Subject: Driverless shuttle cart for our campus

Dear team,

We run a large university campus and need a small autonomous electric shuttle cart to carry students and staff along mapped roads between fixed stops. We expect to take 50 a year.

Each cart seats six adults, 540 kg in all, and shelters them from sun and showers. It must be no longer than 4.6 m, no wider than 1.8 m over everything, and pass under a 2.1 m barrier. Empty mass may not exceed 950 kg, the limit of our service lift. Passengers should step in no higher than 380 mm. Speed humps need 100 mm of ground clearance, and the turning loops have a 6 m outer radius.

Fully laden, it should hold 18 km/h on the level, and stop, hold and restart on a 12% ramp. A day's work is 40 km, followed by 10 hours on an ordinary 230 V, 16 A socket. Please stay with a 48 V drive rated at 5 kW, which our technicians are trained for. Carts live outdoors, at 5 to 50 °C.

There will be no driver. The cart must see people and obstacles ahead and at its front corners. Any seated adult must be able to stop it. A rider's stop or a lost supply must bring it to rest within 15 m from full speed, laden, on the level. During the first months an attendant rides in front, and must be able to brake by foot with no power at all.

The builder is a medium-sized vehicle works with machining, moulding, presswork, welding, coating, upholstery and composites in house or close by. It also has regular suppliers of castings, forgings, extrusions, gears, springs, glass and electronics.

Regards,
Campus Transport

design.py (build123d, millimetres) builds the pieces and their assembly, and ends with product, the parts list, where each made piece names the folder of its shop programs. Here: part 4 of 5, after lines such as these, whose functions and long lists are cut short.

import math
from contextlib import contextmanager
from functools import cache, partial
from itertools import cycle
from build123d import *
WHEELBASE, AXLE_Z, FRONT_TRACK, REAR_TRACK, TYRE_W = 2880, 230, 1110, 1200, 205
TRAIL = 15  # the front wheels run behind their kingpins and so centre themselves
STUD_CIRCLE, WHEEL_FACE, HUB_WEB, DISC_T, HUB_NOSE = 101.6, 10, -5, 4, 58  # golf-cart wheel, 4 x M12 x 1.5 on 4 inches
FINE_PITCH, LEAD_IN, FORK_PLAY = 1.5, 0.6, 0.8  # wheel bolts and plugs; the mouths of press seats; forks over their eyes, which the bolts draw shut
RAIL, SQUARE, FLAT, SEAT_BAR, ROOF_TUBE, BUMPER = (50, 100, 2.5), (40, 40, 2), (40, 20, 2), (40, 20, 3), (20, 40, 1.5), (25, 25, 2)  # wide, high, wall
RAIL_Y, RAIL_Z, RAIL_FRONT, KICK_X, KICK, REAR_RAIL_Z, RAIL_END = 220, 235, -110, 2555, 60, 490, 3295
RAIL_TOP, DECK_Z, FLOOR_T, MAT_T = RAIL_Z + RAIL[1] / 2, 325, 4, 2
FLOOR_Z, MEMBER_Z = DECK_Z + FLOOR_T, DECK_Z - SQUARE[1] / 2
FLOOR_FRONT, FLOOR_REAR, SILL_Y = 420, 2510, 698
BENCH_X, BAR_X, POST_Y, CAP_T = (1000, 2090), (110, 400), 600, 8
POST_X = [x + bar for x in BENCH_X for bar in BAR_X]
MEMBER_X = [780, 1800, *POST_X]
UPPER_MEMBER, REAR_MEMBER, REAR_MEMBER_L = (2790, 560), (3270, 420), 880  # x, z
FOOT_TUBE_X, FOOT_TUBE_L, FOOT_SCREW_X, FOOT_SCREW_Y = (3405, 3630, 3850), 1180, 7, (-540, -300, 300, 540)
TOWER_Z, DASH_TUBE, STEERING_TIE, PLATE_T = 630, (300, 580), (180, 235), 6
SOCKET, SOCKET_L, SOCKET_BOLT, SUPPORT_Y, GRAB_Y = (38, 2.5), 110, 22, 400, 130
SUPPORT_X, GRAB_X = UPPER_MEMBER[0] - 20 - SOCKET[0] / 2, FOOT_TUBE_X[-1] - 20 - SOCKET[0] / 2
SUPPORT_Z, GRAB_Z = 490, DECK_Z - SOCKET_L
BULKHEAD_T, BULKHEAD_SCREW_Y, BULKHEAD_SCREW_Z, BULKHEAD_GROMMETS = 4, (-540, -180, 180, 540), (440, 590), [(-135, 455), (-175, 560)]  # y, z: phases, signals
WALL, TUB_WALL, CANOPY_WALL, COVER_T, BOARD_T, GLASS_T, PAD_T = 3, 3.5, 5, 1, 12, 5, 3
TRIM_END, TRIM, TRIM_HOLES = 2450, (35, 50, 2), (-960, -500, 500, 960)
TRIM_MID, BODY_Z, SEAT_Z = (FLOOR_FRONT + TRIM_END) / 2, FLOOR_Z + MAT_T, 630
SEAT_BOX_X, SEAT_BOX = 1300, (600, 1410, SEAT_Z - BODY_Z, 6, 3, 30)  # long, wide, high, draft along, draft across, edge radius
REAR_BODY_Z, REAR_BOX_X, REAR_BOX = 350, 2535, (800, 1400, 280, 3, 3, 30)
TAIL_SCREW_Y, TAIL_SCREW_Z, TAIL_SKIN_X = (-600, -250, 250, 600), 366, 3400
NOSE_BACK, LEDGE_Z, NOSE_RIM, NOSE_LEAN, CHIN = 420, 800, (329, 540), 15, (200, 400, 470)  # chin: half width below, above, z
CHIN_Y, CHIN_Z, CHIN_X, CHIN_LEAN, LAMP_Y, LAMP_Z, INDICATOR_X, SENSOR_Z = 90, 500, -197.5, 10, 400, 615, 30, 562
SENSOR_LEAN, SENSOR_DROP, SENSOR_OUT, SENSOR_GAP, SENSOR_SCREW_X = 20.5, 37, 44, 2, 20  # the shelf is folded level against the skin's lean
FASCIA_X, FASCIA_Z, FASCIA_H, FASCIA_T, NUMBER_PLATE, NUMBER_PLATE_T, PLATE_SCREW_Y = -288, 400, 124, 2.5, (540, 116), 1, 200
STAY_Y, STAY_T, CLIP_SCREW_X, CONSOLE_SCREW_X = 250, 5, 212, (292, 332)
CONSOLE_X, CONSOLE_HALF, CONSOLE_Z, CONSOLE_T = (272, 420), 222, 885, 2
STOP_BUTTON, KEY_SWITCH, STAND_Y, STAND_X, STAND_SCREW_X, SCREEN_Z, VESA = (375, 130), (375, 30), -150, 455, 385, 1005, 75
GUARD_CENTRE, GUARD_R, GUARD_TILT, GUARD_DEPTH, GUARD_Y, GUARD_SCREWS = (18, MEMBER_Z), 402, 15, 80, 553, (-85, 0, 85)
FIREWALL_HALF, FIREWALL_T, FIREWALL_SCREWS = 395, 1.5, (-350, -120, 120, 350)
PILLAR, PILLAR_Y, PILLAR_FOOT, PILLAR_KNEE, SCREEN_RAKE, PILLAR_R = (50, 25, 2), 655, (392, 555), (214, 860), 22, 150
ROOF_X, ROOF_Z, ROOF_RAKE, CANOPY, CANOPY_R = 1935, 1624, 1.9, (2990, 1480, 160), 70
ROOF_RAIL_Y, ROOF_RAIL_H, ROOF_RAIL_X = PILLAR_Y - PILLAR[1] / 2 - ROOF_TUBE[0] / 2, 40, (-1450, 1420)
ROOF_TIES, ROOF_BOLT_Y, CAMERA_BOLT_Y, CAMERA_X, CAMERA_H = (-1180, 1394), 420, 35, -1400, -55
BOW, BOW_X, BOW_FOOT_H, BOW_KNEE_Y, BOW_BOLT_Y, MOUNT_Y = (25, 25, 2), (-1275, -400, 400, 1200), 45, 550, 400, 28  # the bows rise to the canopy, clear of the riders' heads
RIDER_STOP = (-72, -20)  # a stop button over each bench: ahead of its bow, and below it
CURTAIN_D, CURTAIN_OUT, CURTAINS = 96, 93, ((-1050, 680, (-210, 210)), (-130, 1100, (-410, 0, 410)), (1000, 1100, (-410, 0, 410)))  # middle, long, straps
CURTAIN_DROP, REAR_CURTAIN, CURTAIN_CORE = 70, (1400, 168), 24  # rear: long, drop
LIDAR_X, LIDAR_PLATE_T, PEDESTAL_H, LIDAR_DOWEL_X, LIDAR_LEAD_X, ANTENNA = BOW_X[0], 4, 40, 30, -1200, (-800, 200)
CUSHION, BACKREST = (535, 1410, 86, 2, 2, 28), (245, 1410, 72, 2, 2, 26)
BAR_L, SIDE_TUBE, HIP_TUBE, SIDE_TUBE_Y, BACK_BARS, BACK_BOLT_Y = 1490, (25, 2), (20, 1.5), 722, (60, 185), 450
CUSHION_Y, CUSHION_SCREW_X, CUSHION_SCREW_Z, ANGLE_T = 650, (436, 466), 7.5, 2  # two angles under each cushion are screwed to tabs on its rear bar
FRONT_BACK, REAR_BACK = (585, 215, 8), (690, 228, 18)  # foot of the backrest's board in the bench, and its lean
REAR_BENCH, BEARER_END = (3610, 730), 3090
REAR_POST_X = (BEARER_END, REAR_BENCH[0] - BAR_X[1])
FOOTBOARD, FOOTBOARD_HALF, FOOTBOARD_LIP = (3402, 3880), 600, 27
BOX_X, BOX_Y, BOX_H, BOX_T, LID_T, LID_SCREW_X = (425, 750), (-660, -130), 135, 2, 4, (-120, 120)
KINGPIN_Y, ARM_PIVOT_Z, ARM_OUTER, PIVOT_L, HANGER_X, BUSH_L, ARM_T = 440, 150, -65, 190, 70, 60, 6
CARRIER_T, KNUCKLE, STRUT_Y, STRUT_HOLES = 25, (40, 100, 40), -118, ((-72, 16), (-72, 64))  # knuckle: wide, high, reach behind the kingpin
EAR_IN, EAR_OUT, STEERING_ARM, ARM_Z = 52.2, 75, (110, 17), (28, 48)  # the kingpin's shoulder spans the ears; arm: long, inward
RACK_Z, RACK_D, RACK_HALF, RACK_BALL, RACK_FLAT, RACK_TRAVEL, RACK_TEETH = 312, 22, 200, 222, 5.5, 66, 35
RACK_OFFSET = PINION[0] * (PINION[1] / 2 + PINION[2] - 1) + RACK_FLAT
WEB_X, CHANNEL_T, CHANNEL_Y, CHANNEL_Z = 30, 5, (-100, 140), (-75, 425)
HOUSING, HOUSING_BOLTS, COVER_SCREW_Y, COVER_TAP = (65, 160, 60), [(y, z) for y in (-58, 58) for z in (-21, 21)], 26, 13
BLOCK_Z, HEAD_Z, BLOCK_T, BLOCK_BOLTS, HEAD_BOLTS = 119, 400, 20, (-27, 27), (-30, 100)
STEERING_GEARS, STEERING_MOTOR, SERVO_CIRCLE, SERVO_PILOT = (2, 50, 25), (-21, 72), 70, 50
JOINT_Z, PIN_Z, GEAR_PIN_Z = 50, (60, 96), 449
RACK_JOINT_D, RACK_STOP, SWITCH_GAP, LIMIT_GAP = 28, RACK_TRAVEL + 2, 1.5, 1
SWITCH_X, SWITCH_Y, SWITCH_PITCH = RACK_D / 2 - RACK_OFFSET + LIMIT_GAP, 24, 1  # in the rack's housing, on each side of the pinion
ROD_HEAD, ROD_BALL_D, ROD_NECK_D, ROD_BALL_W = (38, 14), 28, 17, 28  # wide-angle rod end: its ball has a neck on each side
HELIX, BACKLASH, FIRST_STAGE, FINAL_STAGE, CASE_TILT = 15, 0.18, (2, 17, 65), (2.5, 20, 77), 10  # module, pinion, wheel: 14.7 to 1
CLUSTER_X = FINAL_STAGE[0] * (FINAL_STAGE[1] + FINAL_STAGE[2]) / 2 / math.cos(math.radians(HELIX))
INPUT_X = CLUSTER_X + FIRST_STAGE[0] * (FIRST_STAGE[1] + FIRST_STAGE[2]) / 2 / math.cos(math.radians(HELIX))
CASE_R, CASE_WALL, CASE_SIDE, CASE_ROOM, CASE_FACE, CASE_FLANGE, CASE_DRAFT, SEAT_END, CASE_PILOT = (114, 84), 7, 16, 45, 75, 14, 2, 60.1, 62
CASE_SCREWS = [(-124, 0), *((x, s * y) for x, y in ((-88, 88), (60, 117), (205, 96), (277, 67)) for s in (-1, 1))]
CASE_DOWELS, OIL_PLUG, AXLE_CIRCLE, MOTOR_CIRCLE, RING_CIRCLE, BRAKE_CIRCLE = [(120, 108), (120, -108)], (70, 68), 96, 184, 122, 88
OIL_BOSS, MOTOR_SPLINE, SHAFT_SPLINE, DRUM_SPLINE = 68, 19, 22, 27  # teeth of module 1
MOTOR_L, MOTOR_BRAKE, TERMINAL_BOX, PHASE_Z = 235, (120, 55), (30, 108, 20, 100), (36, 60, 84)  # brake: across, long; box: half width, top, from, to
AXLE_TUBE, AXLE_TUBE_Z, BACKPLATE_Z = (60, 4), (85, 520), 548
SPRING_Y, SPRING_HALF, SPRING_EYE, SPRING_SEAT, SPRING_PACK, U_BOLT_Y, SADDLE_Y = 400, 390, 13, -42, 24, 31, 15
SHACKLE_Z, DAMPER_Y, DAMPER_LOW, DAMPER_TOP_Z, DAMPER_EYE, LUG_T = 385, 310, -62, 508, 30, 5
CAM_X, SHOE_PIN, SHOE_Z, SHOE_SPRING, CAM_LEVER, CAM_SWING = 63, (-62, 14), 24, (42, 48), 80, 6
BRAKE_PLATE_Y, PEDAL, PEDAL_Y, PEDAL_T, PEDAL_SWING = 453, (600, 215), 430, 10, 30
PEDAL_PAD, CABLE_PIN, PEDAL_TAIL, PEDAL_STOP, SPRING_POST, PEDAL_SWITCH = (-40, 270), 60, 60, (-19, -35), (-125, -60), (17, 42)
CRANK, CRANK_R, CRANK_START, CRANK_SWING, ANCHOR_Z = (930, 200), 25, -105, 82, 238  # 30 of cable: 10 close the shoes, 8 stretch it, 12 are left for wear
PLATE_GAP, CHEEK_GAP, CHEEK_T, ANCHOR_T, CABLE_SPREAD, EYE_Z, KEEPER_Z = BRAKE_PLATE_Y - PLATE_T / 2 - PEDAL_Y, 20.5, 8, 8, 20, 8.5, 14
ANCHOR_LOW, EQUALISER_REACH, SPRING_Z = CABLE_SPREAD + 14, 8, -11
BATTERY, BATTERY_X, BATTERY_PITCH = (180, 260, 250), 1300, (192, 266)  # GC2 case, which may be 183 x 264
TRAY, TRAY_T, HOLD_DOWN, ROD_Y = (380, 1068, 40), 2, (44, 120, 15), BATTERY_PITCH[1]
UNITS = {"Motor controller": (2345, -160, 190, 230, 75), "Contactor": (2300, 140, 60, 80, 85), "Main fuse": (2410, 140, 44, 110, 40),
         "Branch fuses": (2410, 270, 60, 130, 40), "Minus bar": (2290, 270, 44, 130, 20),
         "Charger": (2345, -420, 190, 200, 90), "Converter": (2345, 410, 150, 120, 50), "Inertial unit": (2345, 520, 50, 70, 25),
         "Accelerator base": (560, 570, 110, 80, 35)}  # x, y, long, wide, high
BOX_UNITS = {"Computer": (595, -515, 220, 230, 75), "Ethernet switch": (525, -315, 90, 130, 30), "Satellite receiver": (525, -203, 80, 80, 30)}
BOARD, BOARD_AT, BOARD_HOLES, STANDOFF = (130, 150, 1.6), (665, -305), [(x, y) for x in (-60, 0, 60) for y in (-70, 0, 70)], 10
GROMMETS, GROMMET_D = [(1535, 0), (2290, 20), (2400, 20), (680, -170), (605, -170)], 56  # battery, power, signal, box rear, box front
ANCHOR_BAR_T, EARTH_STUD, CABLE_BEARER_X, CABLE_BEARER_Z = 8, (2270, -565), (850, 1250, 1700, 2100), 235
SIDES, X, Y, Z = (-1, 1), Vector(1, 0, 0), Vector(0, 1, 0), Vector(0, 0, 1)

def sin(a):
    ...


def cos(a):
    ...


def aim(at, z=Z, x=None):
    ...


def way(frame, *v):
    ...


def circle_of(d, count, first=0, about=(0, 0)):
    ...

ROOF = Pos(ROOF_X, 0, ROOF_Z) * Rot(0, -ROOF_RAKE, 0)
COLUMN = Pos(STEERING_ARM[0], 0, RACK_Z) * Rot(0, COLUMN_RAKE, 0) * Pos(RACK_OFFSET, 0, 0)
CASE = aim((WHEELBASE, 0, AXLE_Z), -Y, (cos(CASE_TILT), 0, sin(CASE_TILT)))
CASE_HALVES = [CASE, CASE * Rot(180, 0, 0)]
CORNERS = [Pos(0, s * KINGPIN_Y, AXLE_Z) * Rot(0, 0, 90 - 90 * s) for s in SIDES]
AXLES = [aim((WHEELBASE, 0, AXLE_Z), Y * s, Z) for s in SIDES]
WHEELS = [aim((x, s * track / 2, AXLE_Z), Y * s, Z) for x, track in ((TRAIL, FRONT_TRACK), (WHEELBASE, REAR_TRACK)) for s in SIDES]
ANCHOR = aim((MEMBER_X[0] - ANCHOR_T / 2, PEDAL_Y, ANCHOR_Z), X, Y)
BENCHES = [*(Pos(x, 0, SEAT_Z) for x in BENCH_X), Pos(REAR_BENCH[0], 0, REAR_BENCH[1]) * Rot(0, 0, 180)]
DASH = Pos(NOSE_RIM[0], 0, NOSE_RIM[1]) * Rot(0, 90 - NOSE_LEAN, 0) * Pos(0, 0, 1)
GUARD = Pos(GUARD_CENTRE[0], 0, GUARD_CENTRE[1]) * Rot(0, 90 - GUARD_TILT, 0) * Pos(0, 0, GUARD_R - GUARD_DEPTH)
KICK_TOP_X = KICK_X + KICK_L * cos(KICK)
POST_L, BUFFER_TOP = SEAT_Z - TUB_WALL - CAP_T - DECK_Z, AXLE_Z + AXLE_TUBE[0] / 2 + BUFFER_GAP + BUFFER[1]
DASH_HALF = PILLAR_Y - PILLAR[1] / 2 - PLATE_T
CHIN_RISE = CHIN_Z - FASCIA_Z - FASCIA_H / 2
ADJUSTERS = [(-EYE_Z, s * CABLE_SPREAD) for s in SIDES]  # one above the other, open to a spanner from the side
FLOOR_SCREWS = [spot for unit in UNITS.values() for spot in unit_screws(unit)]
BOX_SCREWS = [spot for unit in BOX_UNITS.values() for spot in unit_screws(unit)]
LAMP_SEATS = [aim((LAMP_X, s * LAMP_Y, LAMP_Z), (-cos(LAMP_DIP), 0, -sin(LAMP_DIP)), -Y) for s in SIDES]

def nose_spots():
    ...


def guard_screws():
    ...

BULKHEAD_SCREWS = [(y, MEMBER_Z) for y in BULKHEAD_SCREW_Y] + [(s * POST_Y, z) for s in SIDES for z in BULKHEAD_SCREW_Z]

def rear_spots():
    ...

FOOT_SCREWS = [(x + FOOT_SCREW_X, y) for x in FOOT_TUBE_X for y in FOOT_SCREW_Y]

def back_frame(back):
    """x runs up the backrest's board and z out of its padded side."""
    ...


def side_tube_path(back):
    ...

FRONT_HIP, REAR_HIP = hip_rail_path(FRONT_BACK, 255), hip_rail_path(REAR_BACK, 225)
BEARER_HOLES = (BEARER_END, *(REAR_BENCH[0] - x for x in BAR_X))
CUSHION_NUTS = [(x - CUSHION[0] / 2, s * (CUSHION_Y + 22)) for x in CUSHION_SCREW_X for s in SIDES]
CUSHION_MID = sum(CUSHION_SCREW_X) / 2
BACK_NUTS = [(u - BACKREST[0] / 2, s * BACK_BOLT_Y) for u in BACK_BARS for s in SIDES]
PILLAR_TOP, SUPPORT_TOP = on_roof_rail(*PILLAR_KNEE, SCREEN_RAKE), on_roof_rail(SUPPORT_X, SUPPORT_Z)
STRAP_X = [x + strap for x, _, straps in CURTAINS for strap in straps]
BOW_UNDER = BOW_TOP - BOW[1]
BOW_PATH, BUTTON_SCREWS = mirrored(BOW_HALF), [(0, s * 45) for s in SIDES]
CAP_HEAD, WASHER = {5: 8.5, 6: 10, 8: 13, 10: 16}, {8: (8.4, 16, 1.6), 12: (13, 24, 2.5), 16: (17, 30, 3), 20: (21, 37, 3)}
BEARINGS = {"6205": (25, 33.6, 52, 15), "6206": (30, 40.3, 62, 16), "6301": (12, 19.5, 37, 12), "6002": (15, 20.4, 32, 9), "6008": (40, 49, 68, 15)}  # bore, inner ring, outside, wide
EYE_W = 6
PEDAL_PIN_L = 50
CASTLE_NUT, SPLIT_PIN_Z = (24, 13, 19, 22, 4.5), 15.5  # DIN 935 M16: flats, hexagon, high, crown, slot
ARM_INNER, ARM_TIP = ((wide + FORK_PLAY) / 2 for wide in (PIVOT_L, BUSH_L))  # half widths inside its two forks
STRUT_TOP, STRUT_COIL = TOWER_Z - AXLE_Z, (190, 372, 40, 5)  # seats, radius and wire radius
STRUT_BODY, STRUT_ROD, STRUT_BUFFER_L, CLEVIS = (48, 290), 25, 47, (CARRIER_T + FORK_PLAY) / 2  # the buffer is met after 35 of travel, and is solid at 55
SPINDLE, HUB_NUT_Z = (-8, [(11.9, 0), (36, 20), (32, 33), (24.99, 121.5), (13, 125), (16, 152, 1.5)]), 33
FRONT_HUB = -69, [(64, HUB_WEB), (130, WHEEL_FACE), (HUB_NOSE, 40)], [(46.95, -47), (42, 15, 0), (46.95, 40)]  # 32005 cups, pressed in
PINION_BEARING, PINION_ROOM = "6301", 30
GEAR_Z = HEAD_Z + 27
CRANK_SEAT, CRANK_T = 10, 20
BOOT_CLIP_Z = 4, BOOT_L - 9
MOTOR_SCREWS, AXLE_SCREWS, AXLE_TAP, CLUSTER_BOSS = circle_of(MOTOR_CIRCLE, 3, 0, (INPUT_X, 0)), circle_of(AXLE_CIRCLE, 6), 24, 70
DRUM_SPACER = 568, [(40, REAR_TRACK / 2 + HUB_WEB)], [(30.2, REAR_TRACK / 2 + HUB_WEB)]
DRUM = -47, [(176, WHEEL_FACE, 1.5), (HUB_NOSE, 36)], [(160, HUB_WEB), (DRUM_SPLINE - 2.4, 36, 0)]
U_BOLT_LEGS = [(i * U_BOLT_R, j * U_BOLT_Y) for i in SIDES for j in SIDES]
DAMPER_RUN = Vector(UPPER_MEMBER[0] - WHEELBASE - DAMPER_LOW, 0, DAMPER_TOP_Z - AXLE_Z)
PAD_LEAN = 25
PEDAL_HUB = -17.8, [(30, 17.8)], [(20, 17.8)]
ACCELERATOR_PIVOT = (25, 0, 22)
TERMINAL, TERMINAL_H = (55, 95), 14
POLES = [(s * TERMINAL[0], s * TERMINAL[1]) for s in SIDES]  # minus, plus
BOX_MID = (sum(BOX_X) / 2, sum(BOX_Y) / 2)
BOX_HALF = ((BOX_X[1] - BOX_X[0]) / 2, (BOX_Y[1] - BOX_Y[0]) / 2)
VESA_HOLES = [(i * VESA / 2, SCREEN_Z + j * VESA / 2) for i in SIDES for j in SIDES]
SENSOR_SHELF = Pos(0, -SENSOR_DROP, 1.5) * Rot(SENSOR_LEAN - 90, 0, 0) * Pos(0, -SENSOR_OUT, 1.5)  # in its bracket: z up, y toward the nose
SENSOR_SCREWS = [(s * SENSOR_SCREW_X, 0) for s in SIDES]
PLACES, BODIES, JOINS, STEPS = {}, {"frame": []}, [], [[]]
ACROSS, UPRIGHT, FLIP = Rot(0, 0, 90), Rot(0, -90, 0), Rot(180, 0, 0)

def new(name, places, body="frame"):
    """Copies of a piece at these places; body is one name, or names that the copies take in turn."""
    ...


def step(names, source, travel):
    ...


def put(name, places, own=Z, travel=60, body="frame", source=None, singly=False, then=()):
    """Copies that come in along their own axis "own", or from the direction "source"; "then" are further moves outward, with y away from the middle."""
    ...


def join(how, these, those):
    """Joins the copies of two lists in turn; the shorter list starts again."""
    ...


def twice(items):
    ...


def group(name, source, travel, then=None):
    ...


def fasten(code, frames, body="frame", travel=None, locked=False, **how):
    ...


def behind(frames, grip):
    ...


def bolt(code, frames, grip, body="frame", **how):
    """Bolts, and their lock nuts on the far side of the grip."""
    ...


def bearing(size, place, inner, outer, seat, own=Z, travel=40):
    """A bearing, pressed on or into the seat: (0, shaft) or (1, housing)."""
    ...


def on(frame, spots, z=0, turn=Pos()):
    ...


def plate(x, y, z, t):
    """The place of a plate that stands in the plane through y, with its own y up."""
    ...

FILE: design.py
def weld_frame():
    weld = partial(join, "weld")
    rails = put("Main rail", [Pos(0, s * RAIL_Y, RAIL_Z) for s in SIDES])
    kicks = weld(put("Kick tube", [Pos(KICK_X, s * RAIL_Y, RAIL_Z) * Rot(0, -KICK, 0) for s in SIDES], X), rails)
    rear_rails = weld(put("Rear rail", [Pos(KICK_TOP_X, s * RAIL_Y, REAR_RAIL_Z) for s in SIDES], X), kicks)
    tie = weld(put("Steering tie", Pos(STEERING_TIE[0], 0, STEERING_TIE[1]) * ACROSS, travel=100), rails)
    members = put("Front member", Pos(FLOOR_FRONT + 20, 0, MEMBER_Z) * ACROSS) + put("Cross member", [Pos(x, 0, MEMBER_Z) * ACROSS for x in MEMBER_X[:-1]])
    members += put("Bulkhead member", Pos(MEMBER_X[-1], 0, MEMBER_Z) * ACROSS)
    weld(twice(members), rails)
    weld(put("Sill tube", [Pos(TRIM_MID, s * SILL_Y, MEMBER_Z) for s in SIDES]), twice(members))
    upper = weld(put("Rear member", Pos(UPPER_MEMBER[0], 0, UPPER_MEMBER[1]) * ACROSS), rear_rails)
    rear = weld(put("Rear member", Pos(REAR_MEMBER[0], 0, REAR_MEMBER[1]) * ACROSS, -Z), rear_rails)
    standing = [Pos(x, s * POST_Y, DECK_Z) * UPRIGHT for x in POST_X for s in SIDES]
    posts = weld(put("Seat post", standing[:-2], X) + put("Bulkhead post", standing[-2:], X), twice(members[3:]))
    posts += weld(put("Rear post", [Pos(x, s * RAIL_Y, REAR_RAIL_Z + RAIL[1] / 2) * UPRIGHT for x in REAR_POST_X for s in SIDES], X), rear_rails)
    weld(put("Post cap", [Pos(x, s * y, z - CAP_T) for xs, y, z in ((POST_X, POST_Y, SEAT_Z - TUB_WALL), (REAR_POST_X, RAIL_Y, REAR_BENCH[1] - SQUARE[1])) for x in xs for s in SIDES]), posts)
    buffer_posts = weld(put("Buffer post", [Pos(WHEELBASE, s * RAIL_Y, BUFFER_TOP + CAP_T) * UPRIGHT for s in SIDES], -X), rear_rails)
    weld(put("Post cap", [Pos(WHEELBASE, s * RAIL_Y, BUFFER_TOP) for s in SIDES], -Z), buffer_posts)
    drops = weld(put("Drop post", [Pos(REAR_MEMBER[0], s * RAIL_Y, RAIL_TOP) * UPRIGHT for s in SIDES], -X), rear)
    arms = weld(put("Footboard arm", [Pos(REAR_MEMBER[0], s * RAIL_Y, RAIL_TOP - 20) for s in SIDES], -Z), drops)
    foot = put("Footboard tube", [Pos(x, 0, MEMBER_Z) * ACROSS for x in FOOT_TUBE_X])
    weld(twice(foot), arms)
    bumper = weld(put("Rear bumper", aim((FOOTBOARD[0] - 13, 0, DECK_Z + BUMPER[1] / 2), -X, Y), source=Z), foot[:1])
    weld(put("Tail tab", [aim((TAIL_SKIN_X - TUB_WALL - PAD_T, y, TAIL_SCREW_Z), X, Y) for y in TAIL_SCREW_Y], Y), bumper)
    weld(put("Socket", [Pos(SUPPORT_X, s * SUPPORT_Y, SUPPORT_Z) for s in SIDES], -X), upper)
    weld(put("Socket", [Pos(GRAB_X, s * GRAB_Y, GRAB_Z) for s in SIDES], -X), foot[-1:])
    weld(put("Shackle tube", [aim((REAR_MEMBER[0], s * SPRING_Y, SHACKLE_Z), Y) for s in SIDES], source=-Z), rear)
    weld(put("Spring hanger", [Pos(WHEELBASE - SPRING_HALF, s * SPRING_Y, AXLE_Z + SPRING_EYE) for s in SIDES], -Z), members[-1:])
    weld(put("Damper lug", [plate(UPPER_MEMBER[0], y, DAMPER_TOP_Z, LUG_T) for s in SIDES for y in lug_rows(s)], -Y), upper)
    cheeks = weld(put("Brake plate", plate(PEDAL[0], BRAKE_PLATE_Y, PEDAL[1], PLATE_T), -Y), [members[0], members[1], members[3]])
    cheeks += weld(put("Pedal cheek", plate(PEDAL[0], PEDAL_Y - CHEEK_GAP - CHEEK_T / 2, PEDAL[1], CHEEK_T), -Y), members[:2])
    weld(put("Cable anchor", ANCHOR, -Y), [members[1], *cheeks])
    weld(twice(put("Battery anchor", [Pos(BATTERY_X, s * ROD_Y, DECK_Z) for s in SIDES])), members[3:5])
    weld(twice(put("Cable bearer", [Pos(x, 0, CABLE_BEARER_Z) for x in CABLE_BEARER_X], -Z)), rails)
    hangers = weld(put("Pivot hanger", [aim((x - PLATE_T / 2, s * RAIL_Y, ARM_PIVOT_Z), X, Y) for x in (-HANGER_X, HANGER_X) for s in SIDES], -Y), rails)
    weld(put("Pivot tube", [aim((0, s * RAIL_Y, ARM_PIVOT_Z), -X) for s in SIDES], travel=200), hangers)
    towers = weld(put("Tower post", [Pos(0, s * RAIL_Y, RAIL_TOP) * UPRIGHT for s in SIDES], X), rails)
    weld(put("Tower beam", Pos(0, 0, TOWER_Z)), towers)
    dash_posts = weld(put("Dash post", [Pos(DASH_TUBE[0], s * RAIL_Y, RAIL_TOP) * UPRIGHT for s in SIDES], X), rails)
    dash_tube = weld(put("Dash tube", Pos(DASH_TUBE[0], 0, DASH_TUBE[1]) * ACROSS), dash_posts)
    weld(put("Pillar plate", [plate(DASH_TUBE[0], s * (DASH_HALF + PLATE_T / 2), DASH_TUBE[1], PLATE_T) for s in SIDES], Y), dash_tube)
    weld(put("Scuttle stay", [Pos(DASH_TUBE[0], s * STAY_Y, DASH_TUBE[1]) for s in SIDES]), dash_tube)
    weld(put("Steering channel", COLUMN, source=Z - X * 0.3, travel=50), tie + dash_tube)
    nose_arms = weld(put("Nose arm", [plate(0, s * (RAIL_Y + RAIL[0] / 2 + 2.5), 0, 5) for s in SIDES], -X), rails)
    fascia = weld(put("Fascia", Pos(FASCIA_X, 0, FASCIA_Z), -X, 160), nose_arms)
    weld(put("Chin tab", [Pos(CHIN_X, s * CHIN_Y, CHIN_Z - CHIN_RISE) for s in SIDES]), fascia)


def lug_rows(side):
    return [side * DAMPER_Y + s * (DAMPER_EYE + FORK_PLAY + LUG_T) / 2 for s in SIDES]


SIDE_NAMES = ("left", "right")
FRONT_WHEELS, REAR_WHEELS = ([f"{side} {end} wheel" for side in SIDE_NAMES] for end in ("front", "rear"))
CLUSTER_TURN = 180 + 180 / FINAL_STAGE[1]
CLUSTER = CASE * Pos(CLUSTER_X, 0, 0) * Rot(0, 0, CLUSTER_TURN)
INPUT = CASE * Pos(INPUT_X, 0, 0) * Rot(0, 0, 180 + (180 - CLUSTER_TURN * FIRST_STAGE[2]) / FIRST_STAGE[1])
MOTOR_SEAT = CASE * Pos(INPUT_X, 0, CASE_FACE)
BACKPLATES = [axle * Pos(0, 0, BACKPLATE_Z) for axle in AXLES]


def shaft_bearings(size, frame, body, shaft):
    return [bearing(size, frame * turn * Pos(0, 0, CASE_ROOM), body, "frame", (0, shaft), travel=70)[1] for turn in (Pos(), FLIP)]


def build_transaxle():
    inward = way(CASE, 0, 0, -1)
    case = put("Motor side case", CASE)
    join("press", fasten("ISO2338 6x24", on(CASE, CASE_DOWELS, 12, FLIP)), case)
    with group("gear train", inward, 130):
        carrier = new("Differential carrier", CASE, "differential")
        step(carrier + new("Side gear", CASE_HALVES, REAR_WHEELS) + new("Bevel pinion", [CASE * aim((0, 0, 0), X * s) for s in SIDES], "differential"), Z, 60)
        put("Ring gear", CASE, -Z, body="differential")
        fasten("ISO4762 M8x20", on(CASE, circle_of(RING_CIRCLE, 8), -18, FLIP), "differential", locked=True)
        outer = shaft_bearings("6008", CASE, "differential", carrier)
        with group("cluster", way(CASE, 1, 0, 0), 60):
            shaft = put("Cluster shaft", CLUSTER, body="cluster")
            put("Wheel key", CLUSTER, X, 20, "cluster")
            join("press", put("Cluster wheel", CLUSTER, body="cluster"), shaft)
            outer += shaft_bearings("6205", CLUSTER, "cluster", shaft)
        with group("input", way(CASE, 1, 0, 0), 60):
            outer += shaft_bearings("6205", INPUT, "motor rotor", put("Input shaft", INPUT, body="motor rotor"))
    case += put("Plain side case", CASE_HALVES[1], travel=70)  # on a film of flange sealant, left out
    join("press", outer, case)
    fasten("ISO4762 M8x25", on(CASE_HALVES[1], CASE_SCREWS, CASE_FLANGE), locked=True)
    for name, half in zip(("Breather", "Oil plug"), CASE_HALVES):
        put(name, on(half, [OIL_PLUG], OIL_BOSS), travel=18)
    join("press", put("Shaft seal", [frame * Pos(0, 0, 62) for frame in (*CASE_HALVES, INPUT)], travel=50), case)
    for k, (s, half, axle, back, wheel) in enumerate(zip(SIDES, CASE_HALVES, AXLES, BACKPLATES, REAR_WHEELS)):
        side = SIDE_NAMES[k]
        with group(f"{side} axle tube", Y * s, 30):
            tube = put("Axle tube", axle)
            join("weld", put("Axle flange", half, -Z) + put("Bearing housing", axle), tube)
            join("weld", put("Spring saddle", [plate(WHEELBASE, s * SPRING_Y + j * SADDLE_Y, AXLE_Z, PLATE_T) for j in SIDES], -Y), tube)
            join("weld", put("Axle lug", [plate(WHEELBASE, y, AXLE_Z, LUG_T) for y in lug_rows(s)], -X), tube)
        fasten("ISO4762 M10x30", on(half, AXLE_SCREWS, AXLE_TUBE_Z[0]), singly=True, locked=True)
        with group(f"{side} half shaft", Y * s, 570):
            bearing("6206", axle * Pos(0, 0, 552), wheel, "frame", (0, put("Half shaft", half, body=wheel)), travel=120)
        join("snap", put("Snap ring", axle * Pos(0, 0, DRUM_SPACER[0] + 0.1), travel=100), [f"Bearing housing-{k + 1}"])
        step(new(f"{side.capitalize()} backplate", back) + new("Brake cam", back * Pos(CAM_X, 0, 0), f"{side} brake cam")
             + new("Brake shoe", [back * Pos(0, 0, SHOE_Z) * turn for turn in (Pos(), FLIP)], [f"{side} {shoe} shoe" for shoe in ("first", "second")])
             + new("Shoe spring", back * aim((SHOE_SPRING[0], 2 - SHOE_SPRING[1], SHOE_Z + 8), Y), f"{side} first shoe"), Y * s, 190)
        fasten("ISO4762 M8x12", on(back, circle_of(BRAKE_CIRCLE, 4, 45), 3), locked=True)
        put("Drum spacer", axle, travel=100, body=wheel)
        put("Brake drum", DRUMS[k], travel=115, body=wheel)
        fasten("ISO7089 M20", DRUMS[k] * Pos(0, 0, DRUM[1][-1][1]), wheel, travel=35)
        fasten("ISO7040 M20", DRUMS[k] * Pos(0, 0, DRUM[1][-1][1] + 3), wheel, travel=35)
        put("Leaf pack", Pos(WHEELBASE, s * SPRING_Y, AXLE_Z), -Z)
        put("U bolt", [Pos(WHEELBASE, s * SPRING_Y + j * U_BOLT_Y, AXLE_Z) for j in SIDES], travel=130)
        under = Pos(WHEELBASE, s * SPRING_Y, AXLE_Z + SPRING_SEAT - SPRING_PACK - 8)
        put("Spring plate", under, -Z)
        fasten("ISO7040 M10", on(under, U_BOLT_LEGS, 0, FLIP))
    step(new("Traction motor", MOTOR_SEAT) + new("Motor brake", MOTOR_SEAT * Pos(0, 0, MOTOR_L)) + new("Traction rotor", INPUT * Pos(0, 0, CASE_FACE), "motor rotor"), -inward, 38)
    fasten("ISO4762 M8x25", on(CASE, MOTOR_SCREWS, CASE_FACE + 10), singly=True, locked=True)


DRUMS = [half * Pos(0, 0, REAR_TRACK / 2) for half in CASE_HALVES]


def hang_rear_axle():
    tubes = [aim((REAR_MEMBER[0], s * SPRING_Y, SHACKLE_Z), Y * s) for s in SIDES]
    join("press", put("Pivot bush", tubes, travel=65), ["Shackle tube-1", "Shackle tube-2"])
    put("Axle buffer", [Pos(WHEELBASE, s * RAIL_Y, BUFFER_TOP) for s in SIDES], -Z, 20)
    with group("rear axle", -Z, 400):
        build_transaxle()
    eye_z, hanger = AXLE_Z + SPRING_EYE, (BUSH_L + FORK_PLAY) / 2 + 4
    bolt("ISO4017 M12x90", [aim((WHEELBASE - SPRING_HALF, s * (SPRING_Y + hanger), eye_z), Y * s) for s in SIDES], 2 * hanger)
    put("Shackle", [plate(REAR_MEMBER[0], s * SPRING_Y + j * (BUSH_L + LUG_T) / 2, eye_z, LUG_T) for s in SIDES for j in SIDES], X)
    bolt("ISO4017 M12x90", [aim((REAR_MEMBER[0], s * (SPRING_Y + BUSH_L / 2 + LUG_T), z), Y * s) for z in (eye_z, SHACKLE_Z) for s in SIDES], BUSH_L + 2 * LUG_T)
    put("Rear damper", [aim((WHEELBASE + DAMPER_LOW, s * DAMPER_Y, AXLE_Z), DAMPER_RUN, Y.cross(DAMPER_RUN)) for s in SIDES], source=-X)
    eyes, fork = ((WHEELBASE + DAMPER_LOW, AXLE_Z), (UPPER_MEMBER[0], DAMPER_TOP_Z)), DAMPER_EYE + FORK_PLAY + 2 * LUG_T
    bolt("ISO4017 M10x55", [aim((x, s * (DAMPER_Y + fork / 2), z), Y * s) for x, z in eyes for s in SIDES], fork, singly=True)


def fit_front_corner(k):
    s, side, corner, hub, wheel = SIDES[k], SIDE_NAMES[k], CORNERS[k], WHEELS[k], FRONT_WHEELS[k]
    knuckle, pivot, low = f"{side} knuckle", Pos(0, s * RAIL_Y, ARM_PIVOT_Z) * Rot(0, 0, 90 - 90 * s), ARM_PIVOT_Z - AXLE_Z
    put("Pivot spacer", pivot * aim((0, 0, 0), X), travel=135)
    join("press", put("Pivot bush", [pivot * aim((j * (PIVOT_L - BUSH_L) / 2, 0, 0), X * j) for j in SIDES], travel=65), [f"Pivot tube-{k + 1}"])
    with group(f"{side} arm", -Z, 60):
        web = put("Lower arm", pivot)
        join("weld", put("Arm side", [pivot * Rot(0, turn, 0) for turn in (0, 180)], X), web)
    bolt("ISO4017 M12x220", [aim((-ARM_INNER - ARM_T, s * RAIL_Y, ARM_PIVOT_Z), -X)], 2 * (ARM_INNER + ARM_T))
    strut = corner * Pos(0, STRUT_Y, 0)
    unit = step(new("Strut", strut) + new("Strut coil", strut) + new("Strut buffer", strut), -Z, 40)
    join("press", unit[2:], unit[:1])
    fasten("ISO7040 M12", strut * Pos(0, 0, STRUT_TOP + 5))
    with group(f"{side} upright", Y * s, 120):
        carrier = put("Kingpin carrier", corner)
        join("press", put("Pivot bush", corner * aim((0, ARM_OUTER, low), X), travel=50), carrier)
        with group(knuckle, Y * s, 60):
            upright = Pos(0, s * KINGPIN_Y, AXLE_Z) * Rot(90 - 90 * s, 0, 0)
            block = put("Knuckle", upright, body=knuckle)
            join("weld", put("Spindle", upright * aim((TRAIL, KNUCKLE[0] / 2, 0), Y, Z * s), body=knuckle), block)
            join("weld", put("Steering arm", Pos(0, 0, ARM_Z[s < 0]) * upright, X, body=knuckle), block)
            join("press", put("Flanged bush", [corner * turn * Pos(0, 0, KNUCKLE[1] / 2) for turn in (Pos(), FLIP)], travel=25, body=knuckle), block)
            put("Grease nipple", upright * aim((-KNUCKLE[0] / 2, 0, 0), -X), travel=15, body=knuckle)
        top = corner * Pos(0, 0, EAR_OUT)
        put("Kingpin", top, travel=180)
        fasten("ISO7089 M12", behind([top], 2 * EAR_OUT))
        fasten("ISO7040 M12", behind([top], 2 * EAR_OUT + 2.5))
    bolt("ISO4017 M12x55", [aim((-CLEVIS - 5, s * (KINGPIN_Y + y), AXLE_Z + z), -X) for y, z in STRUT_HOLES], 2 * (CLEVIS + 5))
    bolt("ISO4017 M12x90", [aim((-ARM_TIP - ARM_T, s * (KINGPIN_Y + ARM_OUTER), ARM_PIVOT_Z), -X)], 2 * (ARM_TIP + ARM_T))
    with group(f"{side} hub", Y * s, 130):
        shell = put("Front hub", hub, body=wheel)
        bearing("32005", hub * Pos(0, 0, -47) * FLIP, knuckle, wheel, (1, shell))
        bearing("32005", hub * Pos(0, 0, 15), knuckle, wheel, (1, shell))
        join("press", put("Hub seal", hub * Pos(0, 0, FRONT_HUB[0]), -Z, 20, wheel), shell)
    fasten("ISO7089 M16", hub * Pos(0, 0, HUB_NUT_Z - WASHER[16][2]), knuckle, travel=30)
    put("Castle nut", hub * Pos(0, 0, HUB_NUT_Z), travel=30, body=knuckle)  # set to the bearings' end play, and pinned there
    put("Split pin", hub * aim((0, 0, HUB_NUT_Z + SPLIT_PIN_Z), Y, X), travel=30, body=knuckle)


def fit_wheel(place, body):
    step(new("Tyre", place, body) + new("Rim", place, body), way(place, 0, 0, 1), 200)
    put("Wheel bolt", on(place, circle_of(STUD_CIRCLE, 4, 45), WHEEL_FACE + DISC_T), travel=22, body=body)


RACK = COLUMN * Pos(-RACK_OFFSET, 0, 0) * Rot(-90, 0, 0)
SERVO_SEAT = COLUMN * Pos(*STEERING_MOTOR, HEAD_Z)
MESH = math.degrees(math.atan2(STEERING_MOTOR[1], STEERING_MOTOR[0]))
SERVO_SHAFT = SERVO_SEAT * Rot(0, 0, MESH + 180 + (180 + MESH * STEERING_GEARS[1]) / STEERING_GEARS[2])
ROD_ENDS = [(STEERING_ARM[0], s * (KINGPIN_Y - STEERING_ARM[1]), RACK_Z) for s in SIDES]
TIE_RODS, KNUCKLES = ([f"{side} {what}" for side in SIDE_NAMES] for what in ("tie rod", "knuckle"))


def cross_pin(z):
    return put("Spring pin", COLUMN * aim((12, 0, z), -X), travel=30, body="column")


def fit_steering():
    ends = [aim((STEERING_ARM[0], 0, RACK_Z), Y * s) for s in SIDES]
    faces = [COLUMN * turn * Pos(0, 0, HOUSING[2] / 2) for turn in (Pos(), FLIP)]
    with group("steering gear", Z - X * 0.5, 40):
        housing = put("Rack housing", COLUMN)
        join("press", put("Rack bush", [aim((STEERING_ARM[0], s * HOUSING[1] / 2, RACK_Z), Y * s, Z) for s in SIDES], travel=30), housing)
        put("Rack", RACK, travel=300, body="rack")
        pinion = put("Steering pinion", COLUMN * Rot(0, 0, 180), travel=65, body="column")
        for face in faces:
            bearing(PINION_BEARING, face * Pos(0, 0, -BEARINGS[PINION_BEARING][3]), "column", "frame", (0, pinion), travel=60)
        put("Bearing cover", faces, travel=45)
        fasten("ISO4762 M5x12", [face * Pos(0, s * COVER_SCREW_Y, 3) for face in faces for s in SIDES], locked=True)
        for k, seat in enumerate(end * Pos(0, 0, HOUSING[1] / 2) for end in ends):
            with group(f"{SIDE_NAMES[k]} boot", way(seat, *Z), 140):
                boot = put("Rack boot", seat)
                for s, z in zip(SIDES, BOOT_CLIP_Z):
                    join("clamp", put("Boot clip", seat * Pos(0, 0, z), Z * s, 15), boot)
            join("press", boot, [f"Rack bush-{k + 1}"])
    heads = [COLUMN * aim((WEB_X - HOUSING[0], y, z), -X) for y, z in HOUSING_BOLTS]
    fasten("ISO4762 M8x80", heads, then=[(-90, 0, 0), (0, 0, -350)])
    fasten("ISO7040 M8", behind(heads, HOUSING[0] + CHANNEL_T), then=[(25, 0, 20), (120, 0, 0), (0, 0, -300)])
    at_switch = lambda x: [COLUMN * aim((x, s * SWITCH_Y, 0), X) for s in SIDES]
    put("Limit switch", at_switch(SWITCH_X), travel=40)
    put("Switch nut", at_switch(WEB_X + CHANNEL_T), travel=20)
    joint = put("Universal joint", COLUMN * Pos(0, 0, JOINT_Z), travel=25, body="column")
    join("press", cross_pin(PIN_Z[0]), pinion)
    with group("column", way(COLUMN, 0, 0, 1), 25):
        shaft = put("Steering column", COLUMN, body="column")
        lower, upper = (bearing("6002", COLUMN * seat, "column", "frame", (0, shaft), travel=65)[1:] for seat in (Pos(0, 0, BLOCK_Z + BLOCK_T) * FLIP, Pos(0, 0, HEAD_Z)))
        join("press", put("Column head", COLUMN * Pos(0, 0, HEAD_Z), travel=65), upper)
        step(new("Steering servo", SERVO_SEAT) + new("Steering servo shaft", SERVO_SHAFT, "steering servo"), way(COLUMN, 0, 0, -1), 50)
        fasten("ISO4762 M5x30", on(SERVO_SEAT, circle_of(SERVO_CIRCLE, 4, 45), BLOCK_T), locked=True)
        join("press", put("Column block", COLUMN * Pos(0, 0, BLOCK_Z), -Z), lower)
        put("Column gear", COLUMN * Pos(0, 0, GEAR_Z), travel=35, body="column")
        join("press", cross_pin(GEAR_PIN_Z), shaft)
        gear = SERVO_SHAFT * Pos(0, 0, GEAR_Z - HEAD_Z - 1.5)
        put("Motor gear", gear, travel=25, body="steering servo")
        put("Wide washer", gear * Pos(0, 0, 18), travel=10, body="steering servo")
        fasten("ISO7380 M6x16", gear * Pos(0, 0, 20), "steering servo", locked=True)
    join("press", cross_pin(PIN_Z[1]), shaft)
    fasten("ISO4762 M8x20", [COLUMN * aim((WEB_X + CHANNEL_T, y, z + BLOCK_T / 2), X) for z, row in ((BLOCK_Z, BLOCK_BOLTS), (HEAD_Z, HEAD_BOLTS)) for y in row], singly=True, locked=True)
    for s, end, centre, rod, knuckle in zip(SIDES, ends, ROD_ENDS, TIE_RODS, KNUCKLES):
        step(new("Rack joint", end * Pos(0, 0, RACK_HALF), "rack") + new("Tie rod", end * Pos(0, 0, RACK_BALL), rod), Y * s, 40)
        eye = aim(centre, Z, Y * s)
        fasten("ISO4035 M12", eye * aim((-56, 0, 0), X), rod)
        step(new("Rod end", eye, rod) + new("Rod end ball", eye, knuckle), Y * s, 26)


def fit_rod_ends():
    put("Rod spacer", [Pos(x, y, AXLE_Z + ARM_Z[1]) for x, y, _ in ROD_ENDS], X, 30, KNUCKLES)
    bolt("ISO4017 M12x90", [Pos(x, y, z + ROD_BALL_W / 2) for x, y, z in ROD_ENDS], RACK_Z + ROD_BALL_W / 2 - AXLE_Z - ARM_Z[0], KNUCKLES)


SHEET_SCREW = "TAPPING 4.8x16"
PEDAL_FRAME = plate(PEDAL[0], PEDAL_Y, PEDAL[1], 0)
BRAKE_SEAT = plate(CRANK[0], BRAKE_PLATE_Y, CRANK[1], PLATE_T)
CRANK_FRAME = BRAKE_SEAT * Rot(0, 0, CRANK_START) * Pos(0, 0, CRANK_SEAT)
PEDAL_STEP = PEDAL_FRAME * aim((*PEDAL_PAD, 0), (cos(PAD_LEAN), sin(PAD_LEAN), 0), (-sin(PAD_LEAN), cos(PAD_LEAN), 0))
TAIL_EYE, EQUALISER = (PEDAL_FRAME * Pos(0, y, EYE_Z) for y in (-PEDAL_TAIL, CABLE_PIN))
PEDAL_SENSOR = PEDAL_FRAME * Pos(*PEDAL_SWITCH, -PEDAL_T / 2 - SWITCH_GAP) * FLIP  # the lever covers it until the pedal moves


def fit_brake_pedal():
    pegs_at = on(PEDAL_FRAME, [(0, CABLE_PIN), (0, -PEDAL_TAIL)])
    with group("pedal", Z, 340):
        lever = put("Brake pedal", PEDAL_FRAME * Pos(0, 0, -PEDAL_T / 2), body="pedal")
        hub = join("weld", put("Pedal hub", PEDAL_FRAME, body="pedal"), lever)
        pins = join("weld", put("Cable pin", pegs_at, body="pedal"), lever)
        pad = join("weld", put("Pedal pad", PEDAL_STEP, body="pedal"), lever)
        join("press", put("Flanged bush", [PEDAL_FRAME * turn * Pos(0, 0, PEDAL_HUB[1][0][1]) for turn in (Pos(), FLIP)], travel=25, body="pedal"), hub)
        join("glue", put("Pedal rubber", PEDAL_STEP * Pos(0, 0, 4), body="pedal"), pad)
        put("Cable eye", TAIL_EYE * Pos(0, 0, -EYE_W / 2), travel=16, body="pedal")
        put("Equaliser", EQUALISER, travel=16, body="equaliser")
        join("press", put("Keeper pin", [peg * aim((0, 9, s * KEEPER_Z), -Y) for peg in pegs_at for s in SIDES], -Z, 16, "pedal"), twice(pins))
    pin = PEDAL_FRAME * Pos(0, 0, PEDAL_PIN_L - PLATE_GAP)
    put("Pedal pin", pin, travel=80)
    fasten("ISO7040 M12", behind([pin], PEDAL_PIN_L + PLATE_T))
    fasten("ISO4017 M8x55", on(PEDAL_FRAME, [PEDAL_STOP, SPRING_POST], -PLATE_GAP - PLATE_T, FLIP), locked=True)
    put("Pedal spring", PEDAL_FRAME * aim((SPRING_POST[0] + 4, SPRING_POST[1], SPRING_Z), X), source=-Z, travel=30)
    for side, spot in zip(SIDE_NAMES[::-1], ADJUSTERS[::-1]):
        with group(f"{side} adjuster", X, 20, then=Z * -160):
            put("Cable adjuster", ANCHOR * Pos(*spot, ANCHOR_T + 14))
            fasten("ISO4035 M10", ANCHOR * Pos(*spot, ANCHOR_T), source=-X)
    plate_face = PLATE_GAP - PEDAL_T / 2 - SWITCH_GAP
    put("Switch nut", PEDAL_SENSOR * Pos(0, 0, plate_face) * FLIP, source=X, travel=40)
    put("Pedal switch", PEDAL_SENSOR, travel=30)
    put("Switch nut", PEDAL_SENSOR * Pos(0, 0, plate_face + PLATE_T), travel=40)
    step(new("Brake servo", BRAKE_SEAT) + new("Brake servo shaft", BRAKE_SEAT * Rot(0, 0, CRANK_START), "brake crank"), Y, 30)
    fasten("ISO7380 M5x16", on(BRAKE_SEAT, circle_of(SERVO_CIRCLE, 4, 45), PLATE_T), locked=True)
    put("Brake crank", CRANK_FRAME, travel=25, body="brake crank")
    fasten("ISO4026 M5x8", CRANK_FRAME * aim((0, -16, CRANK_T / 2), -Y), "brake crank", locked=True, travel=25, then=[(0, 0, -100)])
    put("Cable eye", CRANK_FRAME * Pos(CRANK_R, 0, CRANK_T), travel=10, body="brake crank")
    put("Crank pin", CRANK_FRAME * Pos(CRANK_R, 0, CRANK_T + 10), travel=26, body="brake crank")


# in the order of the string, from minus to plus: across to the right in the front row, and back in the rear row, which is turned round
BATTERIES = [Pos(BATTERY_X, 0, FLOOR_Z + TRAY_T) * Rot(0, 0, turn) * Pos(-BATTERY_PITCH[0] / 2, (k - 1.5) * BATTERY_PITCH[1]) for turn in (0, 180) for k in range(4)]
BULKHEAD = aim((FLOOR_REAR, 0, 0), X, Y)
BOARD_FRAME = Pos(*BOARD_AT, FLOOR_Z + STANDOFF)
ACCELERATOR_AT = Pos(*UNITS["Accelerator base"][:2], FLOOR_Z)


def fit_floor():
    floor = put("Floor", Pos(0, 0, DECK_Z), travel=320)
    trims = put("Sill trim", [Pos(TRIM_MID, s * (SILL_Y + 20 + TRIM[2]), BODY_Z) * turn for s, turn in zip(SIDES, (Rot(0, 180, 0), FLIP))], -Z)
    fasten(SHEET_SCREW, [Pos(TRIM_MID + x, s * SILL_Y, BODY_Z) for x in TRIM_HOLES for s in SIDES])
    join("snap", put("Grommet", on(Pos(), GROMMETS, DECK_Z), travel=15), floor)
    join("glue", put("Front mat", Pos(0, 0, FLOOR_Z)) + put("Rear mat", Pos(0, 0, FLOOR_Z)), floor)
    join("glue", put("Rub strip", [Pos(2160, s * 711, (BODY_Z + REAR_BODY_Z) / 2) for s in SIDES]), trims)
    footboard = put("Footboard", Pos(0, 0, DECK_Z))
    fasten(SHEET_SCREW, on(Pos(), FOOT_SCREWS, FLOOR_Z))
    join("glue", put("Footboard edging", Pos(0, 0, DECK_Z)), footboard)
    with group("bulkhead", Z, 340):
        bulkhead = put("Bulkhead", BULKHEAD)
        join("snap", put("Grommet", on(BULKHEAD, BULKHEAD_GROMMETS), travel=15), bulkhead)
    fasten(SHEET_SCREW, on(BULKHEAD, BULKHEAD_SCREWS, BULKHEAD_T))
    put("Firewall", Pos(), travel=45, then=[(200, 0, 0), (0, 0, 400)])
    fasten(SHEET_SCREW, [aim((x, y, z), X * s) for x, z, s in ((FLOOR_FRONT - FIREWALL_T, MEMBER_Z, -1), (DASH_TUBE[0] + 20 + FIREWALL_T, DASH_TUBE[1], 1)) for y in FIREWALL_SCREWS])
    put("Wheel arch", [Pos(0, s * GUARD_Y, 0) * GUARD for s in SIDES], source=-X)
    fasten(SHEET_SCREW, [Pos(0, s * GUARD_Y, 0) * GUARD * screw for s in SIDES for screw in guard_screws()])


def fit_electrics():
    for name, unit in UNITS.items():
        if name == "Accelerator base":
            step(new(name, ACCELERATOR_AT) + new("Accelerator pedal", ACCELERATOR_AT * Pos(*ACCELERATOR_PIVOT), "accelerator"), Z, 40)
        else:
            put(name, Pos(*unit[:2], FLOOR_Z))
    fasten(SHEET_SCREW, on(Pos(), FLOOR_SCREWS, FLOOR_Z + 4))
    put("Battery tray", Pos(BATTERY_X, 0, FLOOR_Z))
    put("Battery", BATTERIES, travel=300, singly=True)
    clamps = on(Pos(), [(BATTERY_X, s * ROD_Y) for s in SIDES], FLOOR_Z + TRAY_T + BATTERY[2])
    tops = [clamp * Pos(0, 0, HOLD_DOWN[2]) for clamp in clamps]
    put("Battery clamp", clamps)
    fasten("ROD M8x310", [top * Pos(0, 0, 15) for top in tops])
    fasten("ISO7089 M8", tops)
    fasten("ISO7040 M8", [top * Pos(0, 0, WASHER[8][2]) for top in tops] + behind(clamps, FLOOR_T + TRAY_T + BATTERY[2] + ANCHOR_BAR_T))
    posts = [post for battery in BATTERIES for post in on(battery, POLES, BATTERY[2] + TERMINAL_H)]
    put("Terminal nut", posts[:-1], travel=20)  # each clamps a cable's sleeved lug, which is left out
    put("Pack fuse", posts[-1], travel=20)
    bolt("ISO4017 M6x16", on(Pos(), [EARTH_STUD], DECK_Z, FLIP), FLOOR_T)  # earth stud of the mains inlet
    with group("computer box", Z, 150):
        middle = Pos(*BOX_MID, FLOOR_Z)
        box = put("Computer box", middle)
        join("weld", put("Box end", [middle * Rot(0, 0, turn) * Pos(0, -BOX_HALF[1], 0) for turn in (0, 180)], -Y), box)
        join("press", put("Standoff", on(Pos(*BOARD_AT, FLOOR_Z), BOARD_HOLES), -Z, 15), box)
        put("Interface board", BOARD_FRAME, travel=140)
        fasten("ISO7045 M3x6", on(BOARD_FRAME, BOARD_HOLES, BOARD[2]))
    for name, unit in BOX_UNITS.items():
        put(name, Pos(*unit[:2], FLOOR_Z + BOX_T), travel=140)
    fasten(SHEET_SCREW, on(Pos(), BOX_SCREWS, FLOOR_Z + BOX_T + 4), singly=True)
    lid = middle * Pos(0, 0, BOX_H)
    with group("lid", Z, 30):
        join("glue", put("Box lid", lid), put("Lid edging", lid, travel=20))
    fasten(SHEET_SCREW, on(lid, [(x, s * (BOX_HALF[1] - 18)) for x in LID_SCREW_X for s in SIDES], LID_T))


def fit_lamps(name, frames, wall=WALL):
    if name == "Headlamp":
        for frame in frames:
            step(new(name, frame) + new("Headlamp lens", frame), way(frame, 0, 0, 1), 25)
    else:
        put(name, frames, travel=25)
    put("Lamp washer", behind(frames, wall), travel=22)
    fasten("ISO4035 M10", behind(frames, wall + PAD_T))


def fit_panel_units(name, frames, grip):
    put(name, frames, travel=45)
    put("Panel nut", behind(frames, grip), travel=40)


def plug_ends(name, place, path, tube):
    corners = [Vector(x, 0, z) for x, z in path]
    join("press", put(name, [place * aim(end, end - inner) for end, inner in (corners[:2], corners[:-3:-1])], travel=16), [tube])

def fit_bench(bench, name, back, hip, tubes, screw_y):
    """tubes names the bench's side tube, hip rail, seat bar and sleeve."""
    frame, screws = bench * back_frame(back), [(x, s * screw_y) for x in BAR_X for s in SIDES]
    with group(name, Z, 60):
        bars = put(tubes[2], [bench * Pos(x, 0, FLAT[1] / 2) * ACROSS for x in BAR_X])
        join("weld", put(tubes[3], on(bench, screws, FLAT[1]), travel=26), twice(bars))
        join("weld", put("Cushion tab", [bench * plate(0, s * (CUSHION_Y - LUG_T / 2), 0, LUG_T) for s in SIDES], X), bars[1:])
        sides = put(tubes[0], [bench * Pos(0, s * SIDE_TUBE_Y, 0) for s in SIDES])
        join("weld", twice(bars), sides)
        join("weld", twice(put("Back bar", [frame * Pos(u, 0, -FLAT[1] / 2) * ACROSS for u in BACK_BARS])), sides)
        for s, side in zip(SIDES, sides):
            beside = bench * Pos(0, s * (SIDE_TUBE_Y + (SIDE_TUBE[0] + HIP_TUBE[0]) / 2), 0)
            [rail] = join("weld", put(tubes[1], beside, Y * s), [side])
            plug_ends("Side tube plug", bench * Pos(0, s * SIDE_TUBE_Y, 0), side_tube_path(back), side)
            plug_ends("Hip rail plug", beside, hip, rail)
        pad = frame * Pos(BACKREST[0] / 2, 0, 0)
        with group(name + " backrest", way(frame, 0, 0, 1), 40):
            board = put("Back board", pad)
            join("press", put("Drive-in nut", on(pad, BACK_NUTS, BOARD_T), travel=15), board)
            join("glue", put("Back foam", pad) + put("Back cover", pad, travel=80), board)
        fasten("ISO7380 M6x12", on(pad, BACK_NUTS, -FLAT[2], FLIP), travel=34)
    if name == "rear bench":
        fasten("ISO4762 M8x70", on(bench, screws[2:], FLAT[1]), locked=True)
        bolt("ISO4762 M8x70", on(bench, screws[:2], FLAT[1]), FLAT[1] + SQUARE[1])
    else:
        fasten("ISO4762 M8x35", on(bench, screws, FLAT[1]), locked=True)
    seat = bench * Pos(CUSHION[0] / 2, 0, FLAT[1])
    with group(name + " cushion", Z, 30):
        board = put("Seat board", seat)
        join("press", put("Drive-in nut", on(seat, CUSHION_NUTS, BOARD_T), travel=15), board)
        join("glue", put("Seat foam", seat) + put("Seat cover", seat, travel=95), board)
        put("Cushion angle", [bench * Pos(CUSHION_MID, s * CUSHION_Y, 0) * Rot(0, 0, 90 - 90 * s) for s in SIDES], -Z)
        fasten("ISO7380 M6x12", on(seat, CUSHION_NUTS, -ANGLE_T, FLIP))
    fasten("ISO7380 M6x12", [bench * aim((x, s * (CUSHION_Y + ANGLE_T), CUSHION_SCREW_Z), Y * s) for x in CUSHION_SCREW_X for s in SIDES])


def fit_body():
    put("Seat box", Pos(SEAT_BOX_X, 0, BODY_Z), travel=310)
    rear, spots = Pos(REAR_BOX_X, 0, REAR_BODY_Z), rear_spots()
    screws = [rear * frame for frame in spots["screw"]]
    join("glue", put("Rubber washer", [screw * Pos(0, 0, -TUB_WALL - PAD_T) for screw in screws], travel=10), [f"Tail tab-{k + 1}" for k in range(len(screws))])
    with group("rear body", Z, 380):
        put("Rear body", rear)
        fit_lamps("Tail lamp", [rear * frame for frame in spots["lamp"]], TUB_WALL)
        fit_lamps("Charge lamp", [rear * spots["charge"][0]], TUB_WALL)
        fit_panel_units("Charging inlet", [rear * spots["inlet"][0]], TUB_WALL)
    put("Rubber washer", screws, travel=10)
    put("Wide washer", [screw * Pos(0, 0, PAD_T) for screw in screws], travel=10)
    bolt("ISO7380 M6x25", [screw * Pos(0, 0, PAD_T + 2) for screw in screws], 2 + 2 * PAD_T + TUB_WALL + LUG_T)  # snug on the rubber, with lock nuts behind the tabs
    for s, side in zip(SIDES, SIDE_NAMES):
        with group(f"{side} bearer", Z, 60):
            bearer = put("Bearer", Pos(BEARER_END, s * RAIL_Y, REAR_BENCH[1] - 20))
            join("weld", put("Bearer sleeve", [Pos(x, s * RAIL_Y, REAR_BENCH[1]) for x in BEARER_HOLES], travel=42), bearer)
    fasten("ISO4762 M8x50", [Pos(BEARER_END, s * RAIL_Y, REAR_BENCH[1]) for s in SIDES], locked=True)
    for bench, name in zip(BENCHES, ("front bench", "middle bench")):
        fit_bench(bench, name, FRONT_BACK, FRONT_HIP, ("Side tube", "Hip rail", "Seat bar", "Bar sleeve"), POST_Y)
    fit_bench(BENCHES[2], "rear bench", REAR_BACK, REAR_HIP, ("Rear side tube", "Rear hip rail", "Rear seat bar", "Short sleeve"), RAIL_Y)
    put("Grab bar", aim((GRAB_X, 0, GRAB_Z), Z, Y), travel=120)
    bolt("ISO4017 M8x50", [aim((GRAB_X - SOCKET[0] / 2, s * GRAB_Y, GRAB_Z + SOCKET_BOLT), -X) for s in SIDES], SOCKET[0])  # snug: they only pin the tube in its socket


def fit_nose():
    spots = nose_spots()
    number = aim((FASCIA_X, 0, FASCIA_Z), -X, -Y)
    put("Number plate", number)
    bolt("ISO7380 M6x12", on(number, [(s * PLATE_SCREW_Y, 0) for s in SIDES], NUMBER_PLATE_T), NUMBER_PLATE_T + FASCIA_T)
    put("Dash", DASH, source=X + Z * 0.05)
    join("glue", put("Rubber washer", behind(spots["chin"], WALL), source=-X, travel=30), ["Chin tab-1", "Chin tab-2"])
    with group("nose", Z * 0.3 - X, 300):
        put("Nose", Pos())
        fit_lamps("Headlamp", LAMP_SEATS)
        fit_lamps("Indicator", spots["indicator"])
        for frame in spots["sensor"]:
            bracket = frame * Pos(0, 0, SENSOR_GAP)
            seat, screws = bracket * SENSOR_SHELF, on(bracket, SENSOR_SCREWS, 3)
            put("Rubber washer", on(bracket, SENSOR_SCREWS, -PAD_T), travel=20)
            put("Sensor bracket", bracket)
            fasten("ISO7380 M6x20", screws)
            put("Rubber washer", behind(screws, 3 + PAD_T + WALL - 0.4), travel=20)
            fasten("ISO7040 M6", behind(screws, 3 + 2 * PAD_T + WALL - 0.4))
            step(new("Corner sensor", seat) + new("Sensor turret", seat), way(seat, 0, -1, 0), 80)
            fasten("ISO7380 M6x12", behind(on(seat, SENSOR_SCREWS), 3))
    put("Wide washer", spots["chin"], travel=10)
    fasten("ISO7380 M6x16", [spot * Pos(0, 0, 2) for spot in spots["chin"]])
    put("Screen clip", [Pos(0, s * STAY_Y, 0) for s in SIDES])
    fasten("ISO7380 M6x16", [Pos(CLIP_SCREW_X, s * STAY_Y, LEDGE_Z + 3) for s in SIDES])
    with group("console", Z, 60):
        put("Console", Pos())
        fit_panel_units("Stop button", [Pos(*STOP_BUTTON, CONSOLE_Z)], CONSOLE_T)
        fit_panel_units("Key switch", [Pos(*KEY_SWITCH, CONSOLE_Z)], CONSOLE_T)
        put("Screen stand", Pos(0, STAND_Y, 0))
        bolt("ISO7380 M6x16", [Pos(STAND_SCREW_X, STAND_Y + s * 40, CONSOLE_Z + 3) for s in SIDES], 3 + CONSOLE_T)
        put("Screen", Pos(STAND_X, STAND_Y, SCREEN_Z), X)
        fasten("ISO4762 M5x12", [aim((STAND_X - 3, STAND_Y + y, z), -X) for y, z in VESA_HOLES])
    fasten("ISO7380 M6x16", [Pos(x, s * STAY_Y, LEDGE_Z + CONSOLE_T) for x in CONSOLE_SCREW_X for s in SIDES])


CANOPY_TOP = ROOF * Pos(0, 0, CANOPY[2])
LIDAR_SEAT = CANOPY_TOP * Pos(LIDAR_X, 0, LIDAR_PLATE_T + PEDESTAL_H)
CAMERA = ROOF * aim((CAMERA_X, 0, CAMERA_H), -X, -Y)
PILLAR_OUT, MIRROR_TURN = PILLAR_Y + PILLAR[1] / 2, 50


BUTTON_BRACKETS = [ROOF * Pos(x, 0, BOW_UNDER) for x in BOW_X[1:]]
RIDER_STOPS = [bracket * Pos(RIDER_STOP[0], 0, RIDER_STOP[1] - CONSOLE_T) * FLIP for bracket in BUTTON_BRACKETS]


def hang_curtain(name, place, long, drop):
    with group(f"{name.lower()} {len(PLACES.get(name, [])) + 1}", way(ROOF, 0, 0, -1), 60):
        roll = put(name, place)
        join("press", put("Curtain cap", [place * aim((s * long / 2, CURTAIN_OUT, -drop), X * s) for s in SIDES], travel=25), roll)


def build_roof():
    low = ROOF_RAIL_H - ROOF_TUBE[1] / 2
    rails = put("Roof rail", [ROOF * Pos(0, s * ROOF_RAIL_Y, ROOF_RAIL_H) for s in SIDES])
    join("weld", twice(put("Roof tie", [ROOF * Pos(x, 0, ROOF_RAIL_H) * ACROSS for x in ROOF_TIES])), rails)
    join("weld", twice(put("Roof bow", [ROOF * Pos(x, 0, 0) * ACROSS for x in BOW_X])), rails)
    join("weld", put("Short sleeve", [aim((x, s * (ROOF_RAIL_Y + ROOF_TUBE[0] / 2), z), Y * s) for x, z in (PILLAR_TOP, SUPPORT_TOP) for s in SIDES], travel=24), rails)
    for name, (x, long, _) in zip(("Front", "Side", "Side"), CURTAINS):
        for s in SIDES:
            hang_curtain(f"{name} curtain", ROOF * Pos(x, s * ROOF_RAIL_Y, low) * Rot(0, 0, 90 - 90 * s), long, CURTAIN_DROP)
    hang_curtain("Rear curtain", ROOF * Pos(ROOF_TIES[-1], 0, low) * Rot(0, 0, -90), *REAR_CURTAIN)
    straps = [(x, s * ROOF_RAIL_Y) for x in STRAP_X for s in SIDES] + [(ROOF_TIES[-1], s * ROOF_BOLT_Y) for s in SIDES]
    put("Wide washer", on(ROOF, straps, low - 2, FLIP), travel=10)  # bolts through a tube with no sleeve are only snug, and held by their lock nuts
    bolt("ISO7380 M6x55", on(ROOF, straps, low - 4, FLIP), ROOF_TUBE[1] + 4)
    put("Camera bracket", ROOF, -Z)
    bolt("ISO7380 M6x55", on(ROOF, [(ROOF_TIES[0], s * CAMERA_BOLT_Y) for s in SIDES], low - 3, FLIP), ROOF_TUBE[1] + 3)
    put("Stereo camera", CAMERA)
    fasten("ISO7380 M6x12", on(CAMERA, [(s * CAMERA_BOLT_Y, 0) for s in SIDES], -3, FLIP))
    put("Button bracket", BUTTON_BRACKETS, -Z)
    fasten(SHEET_SCREW, [screw for bracket in BUTTON_BRACKETS for screw in on(bracket, BUTTON_SCREWS, -CONSOLE_T, FLIP)])
    fit_panel_units("Stop button", RIDER_STOPS, CONSOLE_T)
